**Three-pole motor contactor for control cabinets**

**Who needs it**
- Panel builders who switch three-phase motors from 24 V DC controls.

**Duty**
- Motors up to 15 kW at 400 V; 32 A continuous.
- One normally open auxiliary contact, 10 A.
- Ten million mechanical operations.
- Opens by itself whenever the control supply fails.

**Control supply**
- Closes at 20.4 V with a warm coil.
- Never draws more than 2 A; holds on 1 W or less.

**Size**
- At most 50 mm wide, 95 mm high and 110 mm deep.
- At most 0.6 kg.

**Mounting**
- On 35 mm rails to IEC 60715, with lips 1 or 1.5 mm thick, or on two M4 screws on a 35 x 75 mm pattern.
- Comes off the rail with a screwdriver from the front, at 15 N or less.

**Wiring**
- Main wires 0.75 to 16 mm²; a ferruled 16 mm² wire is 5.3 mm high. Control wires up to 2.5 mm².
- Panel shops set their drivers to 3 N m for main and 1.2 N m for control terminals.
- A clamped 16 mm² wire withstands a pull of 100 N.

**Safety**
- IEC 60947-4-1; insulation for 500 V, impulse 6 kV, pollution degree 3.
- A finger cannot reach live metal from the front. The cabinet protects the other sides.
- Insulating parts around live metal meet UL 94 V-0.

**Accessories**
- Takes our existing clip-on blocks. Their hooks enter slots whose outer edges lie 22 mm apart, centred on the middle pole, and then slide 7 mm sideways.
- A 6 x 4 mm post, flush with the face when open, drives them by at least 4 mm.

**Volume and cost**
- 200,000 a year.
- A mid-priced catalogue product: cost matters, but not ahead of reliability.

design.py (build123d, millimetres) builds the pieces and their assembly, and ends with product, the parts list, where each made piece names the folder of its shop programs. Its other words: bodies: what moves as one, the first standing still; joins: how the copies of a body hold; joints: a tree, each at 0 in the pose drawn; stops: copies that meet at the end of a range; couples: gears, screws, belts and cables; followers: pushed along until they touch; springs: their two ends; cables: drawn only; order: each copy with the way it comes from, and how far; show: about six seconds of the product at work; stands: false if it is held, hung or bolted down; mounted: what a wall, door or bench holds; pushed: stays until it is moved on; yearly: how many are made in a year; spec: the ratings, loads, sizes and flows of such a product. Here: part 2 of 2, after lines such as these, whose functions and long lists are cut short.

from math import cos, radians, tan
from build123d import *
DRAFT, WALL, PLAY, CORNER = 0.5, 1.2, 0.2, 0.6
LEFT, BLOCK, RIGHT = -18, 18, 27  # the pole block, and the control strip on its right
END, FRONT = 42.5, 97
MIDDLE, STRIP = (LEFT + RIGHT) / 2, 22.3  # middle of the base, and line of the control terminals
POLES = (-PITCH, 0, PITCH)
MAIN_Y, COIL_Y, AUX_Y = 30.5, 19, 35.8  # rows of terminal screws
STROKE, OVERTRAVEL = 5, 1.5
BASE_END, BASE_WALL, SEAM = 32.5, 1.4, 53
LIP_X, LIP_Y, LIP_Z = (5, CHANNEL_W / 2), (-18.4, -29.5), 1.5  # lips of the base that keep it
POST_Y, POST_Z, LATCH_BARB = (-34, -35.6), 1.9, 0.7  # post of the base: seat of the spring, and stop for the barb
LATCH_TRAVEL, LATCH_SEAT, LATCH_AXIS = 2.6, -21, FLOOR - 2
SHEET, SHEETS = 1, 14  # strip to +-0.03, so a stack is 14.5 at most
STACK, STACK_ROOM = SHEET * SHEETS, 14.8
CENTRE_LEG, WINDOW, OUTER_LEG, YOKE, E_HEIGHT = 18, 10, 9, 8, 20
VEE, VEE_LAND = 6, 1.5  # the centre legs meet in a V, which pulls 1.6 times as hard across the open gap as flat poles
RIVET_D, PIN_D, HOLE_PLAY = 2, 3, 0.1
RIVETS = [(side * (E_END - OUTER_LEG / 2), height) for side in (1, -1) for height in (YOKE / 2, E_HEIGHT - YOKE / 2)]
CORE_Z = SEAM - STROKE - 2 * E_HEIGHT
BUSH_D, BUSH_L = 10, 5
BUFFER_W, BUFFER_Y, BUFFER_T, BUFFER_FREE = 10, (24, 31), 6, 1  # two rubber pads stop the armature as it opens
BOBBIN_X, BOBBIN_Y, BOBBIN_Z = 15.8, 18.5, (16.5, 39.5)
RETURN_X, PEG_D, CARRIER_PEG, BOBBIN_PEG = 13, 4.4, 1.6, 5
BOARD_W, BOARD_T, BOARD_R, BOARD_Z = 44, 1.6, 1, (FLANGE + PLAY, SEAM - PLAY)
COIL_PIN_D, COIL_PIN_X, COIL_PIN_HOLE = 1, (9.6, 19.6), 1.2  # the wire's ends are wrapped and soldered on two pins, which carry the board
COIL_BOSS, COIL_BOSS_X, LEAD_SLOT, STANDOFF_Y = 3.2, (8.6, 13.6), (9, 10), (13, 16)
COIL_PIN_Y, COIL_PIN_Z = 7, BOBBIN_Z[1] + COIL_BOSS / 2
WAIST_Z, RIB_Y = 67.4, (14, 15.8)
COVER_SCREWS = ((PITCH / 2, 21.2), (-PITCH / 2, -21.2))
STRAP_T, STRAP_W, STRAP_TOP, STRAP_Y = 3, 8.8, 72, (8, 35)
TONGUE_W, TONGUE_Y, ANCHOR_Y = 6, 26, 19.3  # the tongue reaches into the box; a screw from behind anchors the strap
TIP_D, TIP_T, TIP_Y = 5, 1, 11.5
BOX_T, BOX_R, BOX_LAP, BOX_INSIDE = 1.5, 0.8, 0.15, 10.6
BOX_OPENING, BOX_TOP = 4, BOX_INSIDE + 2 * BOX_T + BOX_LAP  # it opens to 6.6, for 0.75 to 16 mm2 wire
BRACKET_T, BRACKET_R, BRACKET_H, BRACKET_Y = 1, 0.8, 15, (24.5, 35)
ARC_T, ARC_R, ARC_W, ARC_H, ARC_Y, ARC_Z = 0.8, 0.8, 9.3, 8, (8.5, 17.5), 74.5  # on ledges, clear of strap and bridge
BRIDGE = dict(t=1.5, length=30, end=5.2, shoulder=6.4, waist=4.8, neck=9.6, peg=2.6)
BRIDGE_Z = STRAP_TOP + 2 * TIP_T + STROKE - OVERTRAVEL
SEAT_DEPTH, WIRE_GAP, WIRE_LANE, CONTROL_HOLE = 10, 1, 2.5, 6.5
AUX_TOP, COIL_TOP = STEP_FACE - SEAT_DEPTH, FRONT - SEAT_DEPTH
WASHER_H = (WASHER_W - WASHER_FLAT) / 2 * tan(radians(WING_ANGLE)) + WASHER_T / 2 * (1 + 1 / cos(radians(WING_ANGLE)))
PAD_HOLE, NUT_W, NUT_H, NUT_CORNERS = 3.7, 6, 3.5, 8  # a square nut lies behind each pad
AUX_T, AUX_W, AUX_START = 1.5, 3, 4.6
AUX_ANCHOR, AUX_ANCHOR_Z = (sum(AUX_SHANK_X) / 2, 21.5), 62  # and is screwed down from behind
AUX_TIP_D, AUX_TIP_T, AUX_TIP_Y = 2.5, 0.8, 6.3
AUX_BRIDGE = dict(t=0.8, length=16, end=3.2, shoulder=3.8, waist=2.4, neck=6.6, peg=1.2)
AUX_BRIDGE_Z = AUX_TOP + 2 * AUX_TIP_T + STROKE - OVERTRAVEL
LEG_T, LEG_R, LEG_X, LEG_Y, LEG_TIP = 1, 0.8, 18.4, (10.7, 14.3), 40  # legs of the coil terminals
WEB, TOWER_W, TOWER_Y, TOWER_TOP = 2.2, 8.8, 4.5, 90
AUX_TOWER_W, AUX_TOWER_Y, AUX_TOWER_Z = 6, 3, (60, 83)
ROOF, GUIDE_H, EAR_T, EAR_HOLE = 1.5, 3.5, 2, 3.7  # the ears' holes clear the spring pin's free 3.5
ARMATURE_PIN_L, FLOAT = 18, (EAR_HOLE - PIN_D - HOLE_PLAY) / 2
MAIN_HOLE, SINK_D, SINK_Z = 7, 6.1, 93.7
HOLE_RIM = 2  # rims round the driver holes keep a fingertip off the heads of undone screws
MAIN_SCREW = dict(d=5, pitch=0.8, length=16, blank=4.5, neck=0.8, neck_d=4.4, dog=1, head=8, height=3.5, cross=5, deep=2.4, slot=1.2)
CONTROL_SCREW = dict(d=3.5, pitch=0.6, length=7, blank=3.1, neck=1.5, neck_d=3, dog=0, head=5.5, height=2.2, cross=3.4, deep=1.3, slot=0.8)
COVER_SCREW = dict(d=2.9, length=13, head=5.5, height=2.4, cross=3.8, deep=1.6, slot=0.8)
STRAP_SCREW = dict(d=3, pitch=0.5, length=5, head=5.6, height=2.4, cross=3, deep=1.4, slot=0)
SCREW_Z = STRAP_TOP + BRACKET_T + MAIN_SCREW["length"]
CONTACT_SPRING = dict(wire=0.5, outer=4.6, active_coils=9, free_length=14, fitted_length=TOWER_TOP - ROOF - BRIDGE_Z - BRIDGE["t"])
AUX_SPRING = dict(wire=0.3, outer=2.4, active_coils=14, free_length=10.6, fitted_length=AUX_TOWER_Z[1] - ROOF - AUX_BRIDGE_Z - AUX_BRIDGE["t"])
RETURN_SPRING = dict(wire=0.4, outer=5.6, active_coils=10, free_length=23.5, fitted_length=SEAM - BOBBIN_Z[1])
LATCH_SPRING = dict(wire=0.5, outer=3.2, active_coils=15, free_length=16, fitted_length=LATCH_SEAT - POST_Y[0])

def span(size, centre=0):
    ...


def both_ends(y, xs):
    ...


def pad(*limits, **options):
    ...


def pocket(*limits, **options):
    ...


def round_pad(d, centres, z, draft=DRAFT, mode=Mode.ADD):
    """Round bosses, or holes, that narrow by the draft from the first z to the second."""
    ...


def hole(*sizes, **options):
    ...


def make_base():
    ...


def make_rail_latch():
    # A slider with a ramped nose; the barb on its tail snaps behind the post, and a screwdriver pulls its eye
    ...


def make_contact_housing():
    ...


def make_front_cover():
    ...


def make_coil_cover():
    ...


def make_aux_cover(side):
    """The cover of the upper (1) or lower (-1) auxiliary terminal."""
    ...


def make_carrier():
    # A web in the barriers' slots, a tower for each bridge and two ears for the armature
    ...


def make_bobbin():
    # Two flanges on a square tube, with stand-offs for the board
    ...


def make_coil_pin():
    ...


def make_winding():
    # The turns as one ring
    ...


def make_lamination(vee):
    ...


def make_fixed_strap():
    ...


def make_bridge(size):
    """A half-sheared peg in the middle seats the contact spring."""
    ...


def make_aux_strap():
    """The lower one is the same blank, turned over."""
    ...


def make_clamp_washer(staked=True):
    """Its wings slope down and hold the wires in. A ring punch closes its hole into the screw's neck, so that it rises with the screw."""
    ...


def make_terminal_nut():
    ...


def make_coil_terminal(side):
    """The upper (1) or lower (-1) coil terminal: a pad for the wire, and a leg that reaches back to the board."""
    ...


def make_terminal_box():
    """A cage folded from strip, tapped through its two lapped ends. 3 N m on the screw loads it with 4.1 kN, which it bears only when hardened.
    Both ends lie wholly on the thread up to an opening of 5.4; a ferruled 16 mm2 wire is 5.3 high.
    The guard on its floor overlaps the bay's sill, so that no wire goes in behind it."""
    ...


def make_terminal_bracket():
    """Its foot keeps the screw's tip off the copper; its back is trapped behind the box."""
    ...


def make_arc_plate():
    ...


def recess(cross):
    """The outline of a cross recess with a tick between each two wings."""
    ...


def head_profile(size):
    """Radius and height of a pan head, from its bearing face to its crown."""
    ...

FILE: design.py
def screw(size, shank):
    """A pan head with a cross recess and perhaps a slot, on a shank given by radius and z."""
    # the recess has straight walls
    h = size["height"]
    with BuildPart() as part:
        with BuildSketch(Plane.XZ):
            Polygon((0, -size["length"]), *shank, *head_profile(size), (0, h), align=None)
        revolve()
        with BuildSketch(Plane.XY.offset(h)):
            Polygon(*recess(size["cross"]), align=None)
        extrude(amount=-size["deep"], mode=Mode.SUBTRACT)
        if size["slot"]:
            pocket(span(size["head"] + 1), span(size["slot"]), (h, h / 2), draft=0)
    return part.part

def tip_profile(size):
    """Radius and height of the blank's end: square, or a plain dog that passes through the nut's thread."""
    r, tip, dog = size["blank"] / 2, -size["length"], size["dog"]
    return [(0.85 * r, tip), (0.85 * r, tip + dog - 0.6), (r, tip + dog)] if dog else [(r, tip)]


def make_terminal_screw(size):
    r, start, neck = size["d"] / 2, size["dog"] - size["length"], -size["neck"]
    return screw(size, [*tip_profile(size), (r, start), (r, neck), (size["neck_d"] / 2, neck), (size["neck_d"] / 2, 0)])


def make_cover_screw():
    r, tip = COVER_SCREW["d"] / 2, -COVER_SCREW["length"]
    return screw(COVER_SCREW, [(0.3, tip), (r, tip + 2.3), (r, 0)])


def make_strap_screw():
    r, tip = STRAP_SCREW["d"] / 2, -STRAP_SCREW["length"]
    return screw(STRAP_SCREW, [(r - 0.35, tip), (r, tip + 0.35), (r, 0)])


def make_round(d, length, bore=0):
    with BuildPart() as part:
        round_pad(d, [(0, 0)], (0, length), draft=0)
        if bore:
            hole(bore, [(0, 0)], (0, length), draft=0)
    return part.part


def make_spring(wire, outer, fitted_length, **_):
    return make_round(outer, fitted_length, outer - 2 * wire)


def make_bush():
    return make_round(BUSH_D, BUSH_L, PIN_D)


def make_buffer():
    # Nitrile rubber of a damping grade
    with BuildPart() as buffer:
        pad(span(BUFFER_W), BUFFER_Y, (0, BUFFER_T), draft=0)
    return buffer.part

def make_core_pin():
    with BuildPart() as pin:
        round_pad(PIN_D, [(0, 0)], (0, STACK + 2 * BUSH_L), draft=0)
        chamfer(pin.edges().filter_by(GeomType.CIRCLE), 0.3)
    return pin.part


def make_armature_pin():
    """A slotted spring pin, sprung against its hole in the stack; its ends float in the carrier's ears."""
    d, length = PIN_D + HOLE_PLAY, ARMATURE_PIN_L
    with BuildPart() as pin:
        round_pad(d, [(0, 0)], (0, length), draft=0)
        hole(d - 1.2, [(0, 0)], (0, length), draft=0)
        pocket((0, d), span(0.3), (0, length), draft=0)
    return pin.part


def make_rivet():
    """As set. It comes 18 long: the tail fills the holes and forms the second head."""
    r, head, height = RIVET_D / 2, 1.75, 1.2
    with BuildPart() as rivet:
        with BuildSketch(Plane.XZ):
            with BuildLine():
                Polyline((head, 0), (r, 0), (r, -STACK), (head, -STACK))
                RadiusArc((head, -STACK), (0, -STACK - height), 1.9)
                Line((0, -STACK - height), (0, height))
                RadiusArc((0, height), (head, 0), 1.9)
            make_face()
        revolve()
    return rivet.part


def make_control_board():
    with BuildPart() as board:
        with BuildSketch(Pos(0, sum(BOARD_Z) / 2)):
            RectangleRounded(BOARD_W, BOARD_Z[1] - BOARD_Z[0], BOARD_R)
        extrude(amount=BOARD_T)
        hole(COIL_PIN_HOLE, [(y, COIL_PIN_Z) for y in (COIL_PIN_Y, -COIL_PIN_Y)], (0, BOARD_T), draft=0)
    return board.part


STAND = Pos(Z=END) * Rot(X=90)  # upright, as on its rail
ENDS = (STAND, STAND * Rot(Z=180))
ACROSS = Plane.YZ.location
STACKS = (STAND * Pos(-STACK / 2, 0, CORE_Z) * ACROSS, STAND * Pos(-STACK / 2, 0, SEAM) * Rot(X=180) * ACROSS)  # core, armature
TERMINALS = [STAND * Pos(X=x) * Rot(Z=turn) for turn in (0, 180) for x in POLES]
AUX_ENDS = [STAND * Pos(X=STRIP) * Rot(Z=turn) for turn in (0, 180)]
CONTROLS = [end * Pos(0, y, top + WIRE_GAP + WASHER_H) for y, top in ((COIL_Y, COIL_TOP), (AUX_Y, AUX_TOP)) for end in AUX_ENDS]
SLOT_ANGLES = (-17, 28, -50, -160, 105, 100)

if __name__ == "__main__":
    lamination, armature_lamination, buffer, coil_pin = make_lamination(VEE), make_lamination(-VEE), make_buffer(), make_coil_pin()
    rivet, bush, strap, bridge = make_rivet(), make_bush(), make_fixed_strap(), make_bridge(BRIDGE)
    box, bracket, arc_plate, aux_strap, washer = make_terminal_box(), make_terminal_bracket(), make_arc_plate(), make_aux_strap(), make_clamp_washer()
    tip, aux_tip = make_round(TIP_D, TIP_T), make_round(AUX_TIP_D, AUX_TIP_T)
    main_screw, control_screw, cover_screw = make_terminal_screw(MAIN_SCREW), make_terminal_screw(CONTROL_SCREW), make_cover_screw()
    strap_screw, nut = make_strap_screw(), make_terminal_nut()
    contact_spring, return_spring = make_spring(**CONTACT_SPRING), make_spring(**RETURN_SPRING)
    assembly = Compound(children=[
        STAND * make_base(),  # Base-1
        STAND * Pos(X=MIDDLE) * make_rail_latch(),  # Rail latch-1
        STAND * Pos(MIDDLE, LATCH_SEAT, LATCH_AXIS) * Rot(X=90) * make_spring(**LATCH_SPRING),  # Latch spring-1
        STAND * make_contact_housing(),  # Contact housing-1
        STAND * make_front_cover(),  # Front cover-1
        *[STAND * Pos(x, y, SINK_Z) * Rot(Z=turn) * cover_screw for (x, y), turn in zip(COVER_SCREWS, (60, -15))],  # Cover screw
        STAND * make_coil_cover(),  # Coil cover-1
        STAND * make_aux_cover(1),  # Upper aux cover-1
        STAND * make_aux_cover(-1),  # Lower aux cover-1
        *[STACKS[0] * Pos(Z=k * SHEET) * lamination for k in range(SHEETS)],  # Lamination
        *[STACKS[1] * Pos(Z=k * SHEET) * armature_lamination for k in range(SHEETS)],  # Armature lamination
        *[end * Pos(Z=SEAM) * buffer for end in ENDS],  # Buffer
        *[stack * Pos(x, y, STACK) * rivet for stack in STACKS for x, y in RIVETS],  # Rivet
        STACKS[0] * Pos(0, YOKE / 2, -BUSH_L) * make_core_pin(),  # Core pin-1
        *[STACKS[0] * Pos(0, YOKE / 2, z) * bush for z in (-BUSH_L, STACK)],  # Core bush
        STAND * make_bobbin(),  # Bobbin-1
        STAND * make_winding(),  # Winding-1
        *[STAND * Pos(COIL_PIN_X[0], y, COIL_PIN_Z) * ACROSS * coil_pin for y in (COIL_PIN_Y, -COIL_PIN_Y)],  # Coil pin
        STAND * Pos(X=LEG_X - BOARD_T) * ACROSS * make_control_board(),  # Control board-1
        *[STAND * Pos(x, 0, BOBBIN_Z[1]) * return_spring for x in (-RETURN_X, RETURN_X)],  # Return spring
        STAND * make_carrier(),  # Carrier-1
        STACKS[1] * Pos(0, YOKE / 2, (STACK - ARMATURE_PIN_L) / 2) * make_armature_pin(),  # Armature pin-1
        *[STAND * Pos(x, 0, BRIDGE_Z) * bridge for x in POLES],  # Bridge
        *[STAND * Pos(x, 0, BRIDGE_Z + BRIDGE["t"]) * contact_spring for x in POLES],  # Contact spring
        *[place * Pos(0, TIP_Y, BRIDGE_Z - TIP_T) * tip for place in TERMINALS],  # Moving tip
        *[place * Pos(0, TIP_Y, STRAP_TOP) * tip for place in TERMINALS],  # Fixed tip
        *[place * Pos(Z=STRAP_TOP - STRAP_T) * strap for place in TERMINALS],  # Fixed strap
        *[place * Pos(0, ANCHOR_Y, WAIST_Z) * Rot(X=180) * strap_screw for place in TERMINALS],  # Strap screw
        *[STAND * Pos(x, y, AUX_ANCHOR_Z) * Rot(X=180) * strap_screw for x, y in both_ends(AUX_ANCHOR[1], [STRIP + AUX_ANCHOR[0]])],  # Strap screw
        *[place * Pos(Z=ARC_Z) * arc_plate for place in TERMINALS],  # Arc plate

        *[place * Pos(Z=STRAP_TOP - STRAP_T - BOX_OPENING) * box for place in TERMINALS],  # Terminal box
        *[place * Pos(Z=STRAP_TOP) * bracket for place in TERMINALS],  # Terminal bracket
        *[place * Pos(0, MAIN_Y, SCREW_Z) * Rot(Z=turn) * main_screw for place, turn in zip(TERMINALS, SLOT_ANGLES)],  # Main screw
        STAND * Pos(STRIP, 0, AUX_BRIDGE_Z) * make_bridge(AUX_BRIDGE),  # Aux bridge-1
        STAND * Pos(STRIP, 0, AUX_BRIDGE_Z + AUX_BRIDGE["t"]) * make_spring(**AUX_SPRING),  # Aux spring-1
        *[end * Pos(0, AUX_TIP_Y, z) * aux_tip for z in (AUX_TOP, AUX_BRIDGE_Z - AUX_TIP_T) for end in AUX_ENDS],  # Aux tip
        *[STAND * Pos(STRIP, 0, z) * Rot(X=turn) * aux_strap for z, turn in ((AUX_TOP - AUX_T, 0), (AUX_TOP, 180))],  # Aux strap
        STAND * Pos(STRIP, 0, COIL_TOP - LEG_T) * make_coil_terminal(1),  # Upper coil terminal-1
        STAND * Pos(STRIP, 0, COIL_TOP - LEG_T) * make_coil_terminal(-1),  # Lower coil terminal-1
        *[end * Pos(0, y, seat - NUT_H) * nut for y, seat in ((COIL_Y, COIL_TOP - LEG_T), (AUX_Y, AUX_TOP - AUX_T)) for end in AUX_ENDS],  # Terminal nut
        *[place * washer for place in CONTROLS],  # Clamp washer
        *[place * control_screw for place in CONTROLS],  # Control screw
    ])


def world(x, y, z):
    return [x, -z, y + END]


def copies(name, first, last):
    return [f"{name}-{k}" for k in range(first, last + 1)]


def made(name, material, finish, **more):
    return {name: {"folder": name.lower().replace(" ", "_"), "material": material, "finish": finish, **more}}


def thread(size, male, start, stop):
    return [{"male": male, "d": size["d"], "pitch": size["pitch"], "from": start, "to": stop}]


def put(names, way=None, travel=None, **more):
    return {"put": [names] if isinstance(names, str) else names, **({"from": way, "travel": travel} if way else {}), **more}


def screw_thread(size):
    return thread(size, True, [0, 0, -size["neck"]], [0, 0, size["dog"] - size["length"]])


def riveted(sheets, first_rivet):
    return [put(sheets[0]), *[put(sheet, SIDE, 10) for sheet in sheets[1:]], put(copies("Rivet", first_rivet, first_rivet + 3), SIDE, 20)]


def tipped(name, carrier, tips, way):
    return {"group": name, "steps": [put(carrier), put(tips, way, 10)]}


def threaded_in(name, lift):
    return put("@" + name, path=[[0, -lift, 0], [0, 0, 25]])


FORE, REAR, UP, DOWN, SIDE = [0, -1, 0], [0, 1, 0], [0, 0, 1], [0, 0, -1], [1, 0, 0]
BLACK, GREY = "#262628 plastic", "#dcdedc plastic"
GLASS_FILLED, POLYAMIDE, STEEL, BRASS = "PA6-GF30 V0", "PA6 V0", "steel DC01", "brass C260"
WASHER_STEEL = "structural steel S355"
CORE, ARMATURE = copies("Lamination", 1, SHEETS), copies("Armature lamination", 1, SHEETS)
BOX_LEAD, BOX_TRAVEL = MAIN_SCREW["pitch"] / 360, (BOX_OPENING + STRAP_T + BRACKET_T - BOX_INSIDE, BOX_OPENING - 0.15)  # from the bracket's foot to the strap
CONTROL_TRAVEL = (WIRE_GAP + WASHER_H + AUX_T - CONTROL_SCREW["length"] + 0.3, WIRE_GAP)  # from the nut's last half turn to the pad
SILVER_TIP = {"bought": "silver tin oxide contact tip 5 x 1, silver-backed", "material": "silver", "finish": "silver", "grams": 0.2}

product = {
    "name": "Three-pole motor contactor, 32 A, 24 V DC coil",
    "yearly": 200000,
    "pieces": {
        **made("Base", GLASS_FILLED, BLACK),
        **made("Contact housing", GLASS_FILLED, BLACK),
        **made("Carrier", GLASS_FILLED, BLACK),
        **made("Bobbin", GLASS_FILLED, BLACK),
        **made("Rail latch", POLYAMIDE, BLACK),
        **made("Front cover", POLYAMIDE, GREY),
        **made("Coil cover", POLYAMIDE, GREY),
        **made("Upper aux cover", POLYAMIDE, GREY),
        **made("Lower aux cover", POLYAMIDE, GREY),
        **made("Core bush", "rubber NBR", "black rubber"),
        **made("Buffer", "rubber NBR", "black rubber"),
        **made("Lamination", STEEL, "steel"),
        **made("Armature lamination", STEEL, "steel"),
        **made("Fixed strap", "copper", "copper", threads=thread(STRAP_SCREW, False, [0, ANCHOR_Y, 0], [0, ANCHOR_Y, STRAP_T])),
        **made("Bridge", "copper", "copper"),
        **made("Arc plate", STEEL, "zinc steel"),
        **made("Terminal box", STEEL, "zinc steel", threads=thread(MAIN_SCREW, False, [0, MAIN_Y, BOX_INSIDE], [0, MAIN_Y, BOX_TOP])),
        **made("Terminal bracket", STEEL, "zinc steel"),
        **made("Main screw", "bolt steel 23MnB4", "zinc steel", threads=screw_thread(MAIN_SCREW)),
        **made("Control screw", "bolt steel 23MnB4", "zinc steel", threads=screw_thread(CONTROL_SCREW)),
        **made("Clamp washer", WASHER_STEEL, "zinc steel", set=True),
        **made("Terminal nut", "cold-heading steel C10C", "zinc steel", threads=thread(CONTROL_SCREW, False, [0, 0, 0], [0, 0, NUT_H])),
        **made("Aux strap", BRASS, "brass", threads=thread(STRAP_SCREW, False, [*AUX_ANCHOR, 0], [*AUX_ANCHOR, AUX_T])),
        **made("Aux bridge", "copper", "copper"),
        **made("Upper coil terminal", BRASS, "brass"),
        **made("Lower coil terminal", BRASS, "brass"),
        **made("Contact spring", "spring steel", "steel"),
        **made("Aux spring", "spring steel", "steel"),
        **made("Return spring", "spring steel", "steel"),
        **made("Latch spring", "spring steel", "steel"),
        **made("Control board", "FR4", "green plastic"),
        "Fixed tip": SILVER_TIP,
        "Moving tip": SILVER_TIP,
        "Aux tip": {"bought": "silver nickel contact tip 2.5 x 0.8", "material": "silver", "finish": "silver", "grams": 0.04},
        "Winding": {"bought": "enamelled copper wire 0.375 mm, 750 turns, 11.3 ohm", "material": "copper", "finish": "copper", "grams": 72},  # wound on the bobbin by the maker
        "Coil pin": {"bought": "knurled solder pin 1 x 10, tinned bronze", "material": "phosphor bronze", "finish": "tin", "grams": 0.07},
        "Cover screw": {"bought": "TAPPING 2.9x13", "finish": "zinc steel"},
        "Strap screw": {"bought": "ISO7045 M3x5", "finish": "zinc steel"},  # with a locking patch on its thread
        "Rivet": {"bought": "RIVET 2x14"},  # named by its grip
        "Core pin": {"bought": "ISO2338 3x24"},
        "Armature pin": {"bought": "slotted spring pin ISO 8752 3 x 18", "material": "spring steel", "finish": "blackened steel", "grams": 0.6},
    },
    "bodies": {
        "frame": ["Base-1"],
        "carrier": ["Carrier-1", "Armature pin-1", *ARMATURE, *copies("Rivet", 5, 8)],
        **{f"bridge {k}": [f"Bridge-{k}", f"Moving tip-{k}", f"Moving tip-{k + 3}"] for k in (1, 2, 3)},
        "aux bridge": ["Aux bridge-1", "Aux tip-3", "Aux tip-4"],
        "latch": ["Rail latch-1"],
        **{f"screw {k}": [f"Main screw-{k}"] for k in range(1, 7)},
        **{f"box {k}": [f"Terminal box-{k}"] for k in range(1, 7)},
        **{f"control screw {k}": [f"Control screw-{k}"] for k in range(1, 5)},
        **{f"washer {k}": [f"Clamp washer-{k}"] for k in range(1, 5)},
    },
    "joins": [
        ["Contact housing-1", "Base-1", "snap"],
        *[[cover, "Contact housing-1", "snap"] for cover in ("Coil cover-1", "Upper aux cover-1", "Lower aux cover-1")],
        ["Rail latch-1", "Base-1", "snap"],
        *[["Armature pin-1", sheet, "press"] for sheet in ARMATURE],
        *[[buffer, "Contact housing-1", "press"] for buffer in copies("Buffer", 1, 2)],
        *[[pin, other, how] for pin in copies("Coil pin", 1, 2) for other, how in (("Bobbin-1", "press"), ("Control board-1", "solder"))],
        ["Winding-1", "Bobbin-1", "linked"],
        # the tips are resistance-brazed, one at a time, so that the copper stays hard
        *[[f"Fixed tip-{k}", f"Fixed strap-{k}", "solder"] for k in range(1, 7)],
        *[[f"Moving tip-{k + end}", f"Bridge-{k}", "solder"] for k in (1, 2, 3) for end in (0, 3)],
        *[[f"Aux tip-{k}", f"Aux strap-{k}", "solder"] for k in (1, 2)],
        *[[f"Aux tip-{k}", "Aux bridge-1", "solder"] for k in (3, 4)],
        *[[terminal, "Control board-1", "solder"] for terminal in ("Upper coil terminal-1", "Lower coil terminal-1")],
    ],
    "joints": [
        {"name": "pull in", "type": "slide", "on": "frame", "moves": "carrier", "at": world(0, 0, WAIST_Z), "axis": REAR, "range": [0, STROKE]},
        # each bridge also rocks on its spring, so that both tips seat
        *[{"name": f"overtravel {k}", "type": "slide", "on": "carrier", "moves": f"bridge {k}", "at": world(x, 0, BRIDGE_Z), "axis": FORE, "range": [0, OVERTRAVEL]}
          for k, x in enumerate(POLES, 1)],
        {"name": "aux overtravel", "type": "slide", "on": "carrier", "moves": "aux bridge", "at": world(STRIP, 0, AUX_BRIDGE_Z), "axis": FORE, "range": [0, OVERTRAVEL]},
        {"name": "unlatch", "type": "slide", "on": "frame", "moves": "latch", "at": world(MIDDLE, LATCH_SEAT, LIP_Z), "axis": DOWN, "range": [0, LATCH_TRAVEL]},
        *[{"name": f"tighten {k}", "type": "hinge", "on": "frame", "moves": f"screw {k}", "at": world(x, y, SCREW_Z), "axis": REAR, "range": [end / BOX_LEAD for end in BOX_TRAVEL]}
          for k, (x, y) in enumerate(both_ends(MAIN_Y, POLES), 1)],
        *[{"name": f"clamp {k}", "type": "slide", "on": "frame", "moves": f"box {k}", "at": world(x, y, STRAP_TOP), "axis": FORE, "range": list(BOX_TRAVEL)}
          for k, (x, y) in enumerate(both_ends(MAIN_Y, POLES), 1)],
        *[{"name": f"screw down {k}", "type": "screw", "on": "frame", "moves": f"control screw {k}", "at": list(place.position), "axis": REAR,
           "pitch": CONTROL_SCREW["pitch"], "range": [360 * end / CONTROL_SCREW["pitch"] for end in CONTROL_TRAVEL]} for k, place in enumerate(CONTROLS, 1)],
        *[{"name": f"pinch {k}", "type": "slide", "on": "frame", "moves": f"washer {k}", "at": list(place.position), "axis": REAR, "range": list(CONTROL_TRAVEL)}
          for k, place in enumerate(CONTROLS, 1)],
    ],
    "couples": [{"follows": f"clamp {k}", "drive": f"tighten {k}", "ratio": BOX_LEAD, "between": [f"Terminal box-{k}", f"Main screw-{k}"]} for k in range(1, 7)],
    "stops": [
        {"joint": "pull in", "at": 0, "between": [ARMATURE[SHEETS // 2], "Buffer-1"]},
        {"joint": "pull in", "at": STROKE, "between": [ARMATURE[0], CORE[0]]},
        *[{"joint": "unlatch", "at": at, "between": ["Rail latch-1", "Base-1"]} for at in (0, LATCH_TRAVEL)],
    ],
    "followers": [
        *[{"joint": f"overtravel {k}", "between": [f"Moving tip-{k + end}", f"Fixed tip-{k + end}"], "toward": -1} for k in (1, 2, 3) for end in (0, 3)],
        *[{"joint": "aux overtravel", "between": [f"Aux tip-{k + 2}", f"Aux tip-{k}"], "toward": -1} for k in (1, 2)],
        *[{"joint": f"pinch {k}", "between": [f"Clamp washer-{k}", f"Control screw-{k}"], "pushed": True} for k in range(1, 5)],
    ],
    "springs": [
        *[{"copy": f"Return spring-{k}", "from": ["frame", world(x, 0, BOBBIN_Z[1])], "to": ["carrier", world(x, 0, SEAM)]} for k, x in enumerate((-RETURN_X, RETURN_X), 1)],
        *[{"copy": f"Contact spring-{k}", "from": [f"bridge {k}", world(x, 0, BRIDGE_Z + BRIDGE["t"])], "to": ["carrier", world(x, 0, TOWER_TOP - ROOF)]} for k, x in enumerate(POLES, 1)],
        {"copy": "Aux spring-1", "from": ["aux bridge", world(STRIP, 0, AUX_BRIDGE_Z + AUX_BRIDGE["t"])], "to": ["carrier", world(STRIP, 0, AUX_TOWER_Z[1] - ROOF)]},
        {"copy": "Latch spring-1", "from": ["latch", world(MIDDLE, LATCH_SEAT, LATCH_AXIS)], "to": ["frame", world(MIDDLE, POST_Y[0], LATCH_AXIS)]},
    ],
    "cables": [{"d": 0.4, "finish": "copper", "through": [["frame", world(RETURN_X, side * sum(LEAD_SLOT) / 2, BOBBIN_Z[1] - WALL - PLAY), FORE],
                                                           ["frame", world(BOBBIN_X - 1, side * COIL_PIN_Y, COIL_PIN_Z), [0, 0, -side]]]} for side in (1, -1)],

    "order": [
        *[tipped(f"strap {k}", f"Fixed strap-{k}", f"Fixed tip-{k}", FORE) for k in range(1, 7)],
        *[tipped(f"aux strap {k}", f"Aux strap-{k}", f"Aux tip-{k}", FORE) for k in (1, 2)],
        *[tipped(f"bridge {k}", f"Bridge-{k}", [f"Moving tip-{k}", f"Moving tip-{k + 3}"], REAR) for k in (1, 2, 3)],
        tipped("aux bridge", "Aux bridge-1", copies("Aux tip", 3, 4), REAR),
        {"group": "core", "steps": [*riveted(CORE, 1), put("Core pin-1", SIDE, 25), put("Core bush-1", [-1, 0, 0], 10), put("Core bush-2", SIDE, 10)]},
        {"group": "armature", "steps": riveted(ARMATURE, 5)},
        {"group": "coil", "steps": [put("Bobbin-1"), put(copies("Coil pin", 1, 2), SIDE, 10), put("Winding-1", in_place="wound"), put("Control board-1", SIDE, 10),
                                    put(copies("Return spring", 1, 2), FORE, 15)]},
        *[{"group": f"control screw {k}", "steps": [put(f"Control screw-{k}"), put(f"Clamp washer-{k}", REAR, 10)]} for k in range(1, 5)],
        {"group": "carrier", "steps": [put("Carrier-1"), *[threaded_in(f"bridge {k}", GUIDE_H + 1.3) for k in (1, 2, 3)], threaded_in("aux bridge", GUIDE_H + 1.3),
                                       put([*copies("Contact spring", 1, 3), "Aux spring-1"], UP, 15)]},
        {"group": "latch", "steps": [put("Rail latch-1"), put("Latch spring-1", FORE, 10)]},
        {"group": "base", "steps": [put("Base-1"), put("@latch", path=[[0, 0, 26], [0, 10, 0]])]},
        put("Contact housing-1"),
        *[put(f"@strap {k}", UP if k < 4 else DOWN, 40) for k in range(1, 7)],
        put(copies("Terminal nut", 1, 4), FORE, 35),
        put("@aux strap 1", UP, 40), put("@aux strap 2", DOWN, 40),
        put(copies("Strap screw", 1, 8), REAR, 35), put(copies("Buffer", 1, 2), REAR, 25),
        put(copies("Arc plate", 1, 6), FORE, 30),
        put("@carrier", FORE, 55),
        put("@armature", REAR, 25), put("Armature pin-1", [-1, 0, 0], 30),
        put(copies("Terminal bracket", 1, 3), UP, 20), put(copies("Terminal bracket", 4, 6), DOWN, 20),
        put(copies("Terminal box", 1, 3), UP, 20), put(copies("Terminal box", 4, 6), DOWN, 20),
        put(copies("Main screw", 1, 6), FORE, 25),
        put(["Upper coil terminal-1", "Lower coil terminal-1"], FORE, 60),
        *[put(f"@control screw {k}", FORE, 35) for k in range(1, 5)],
        # the coil is seated on the housing's ribs and its board soldered to the terminals' legs, so that the base goes over a fixed unit
        put("@coil", REAR, 30), put("@core", REAR, 30), put("@base", REAR, 50),
        put(["Upper aux cover-1", "Lower aux cover-1"], FORE, 35), put("Coil cover-1", FORE, 15),
        put("Front cover-1", FORE, 15), put(copies("Cover screw", 1, 2), FORE, 20),
    ],
    "show": [{"move": {f"tighten {k}": 2 / BOX_LEAD for k in (1, 2, 3)}, "seconds": 1.5, "steady": True},
             {"move": {"pull in": STROKE}, "seconds": 0.8}, {"move": {"pull in": STROKE}, "seconds": 0.8}, {"move": {"pull in": 0}, "seconds": 0.8},
             {"move": {"pull in": STROKE}, "seconds": 0.4}, {"move": {"pull in": 0}, "seconds": 0.4},
             {"move": {"unlatch": LATCH_TRAVEL}, "seconds": 0.7}, {"move": {"unlatch": 0}, "seconds": 0.5}],
    "stands": False,
    "mounted": ["Base-1"],
    # Volts and watts are the coil's while it pulls in. The poles switch 32 A at 400 V behind the installation's fuses and overload relay,
    # and the auxiliary contact 10 A. Only the front is finger-safe: the wire bays are open (IP00), and need a cabinet.
    "spec": {"size": [RIGHT - LEFT, FRONT + HOLE_RIM, 2 * END], "grams": 500, "volts": 24, "watts": 25, "ip": 0,
             "loads": [{"joint": "tighten 2", "newton_metres": 3}, {"joint": "screw down 1", "newton_metres": 1.2}, {"on": "Terminal box-2", "newtons": 100, "way": UP}]},
}
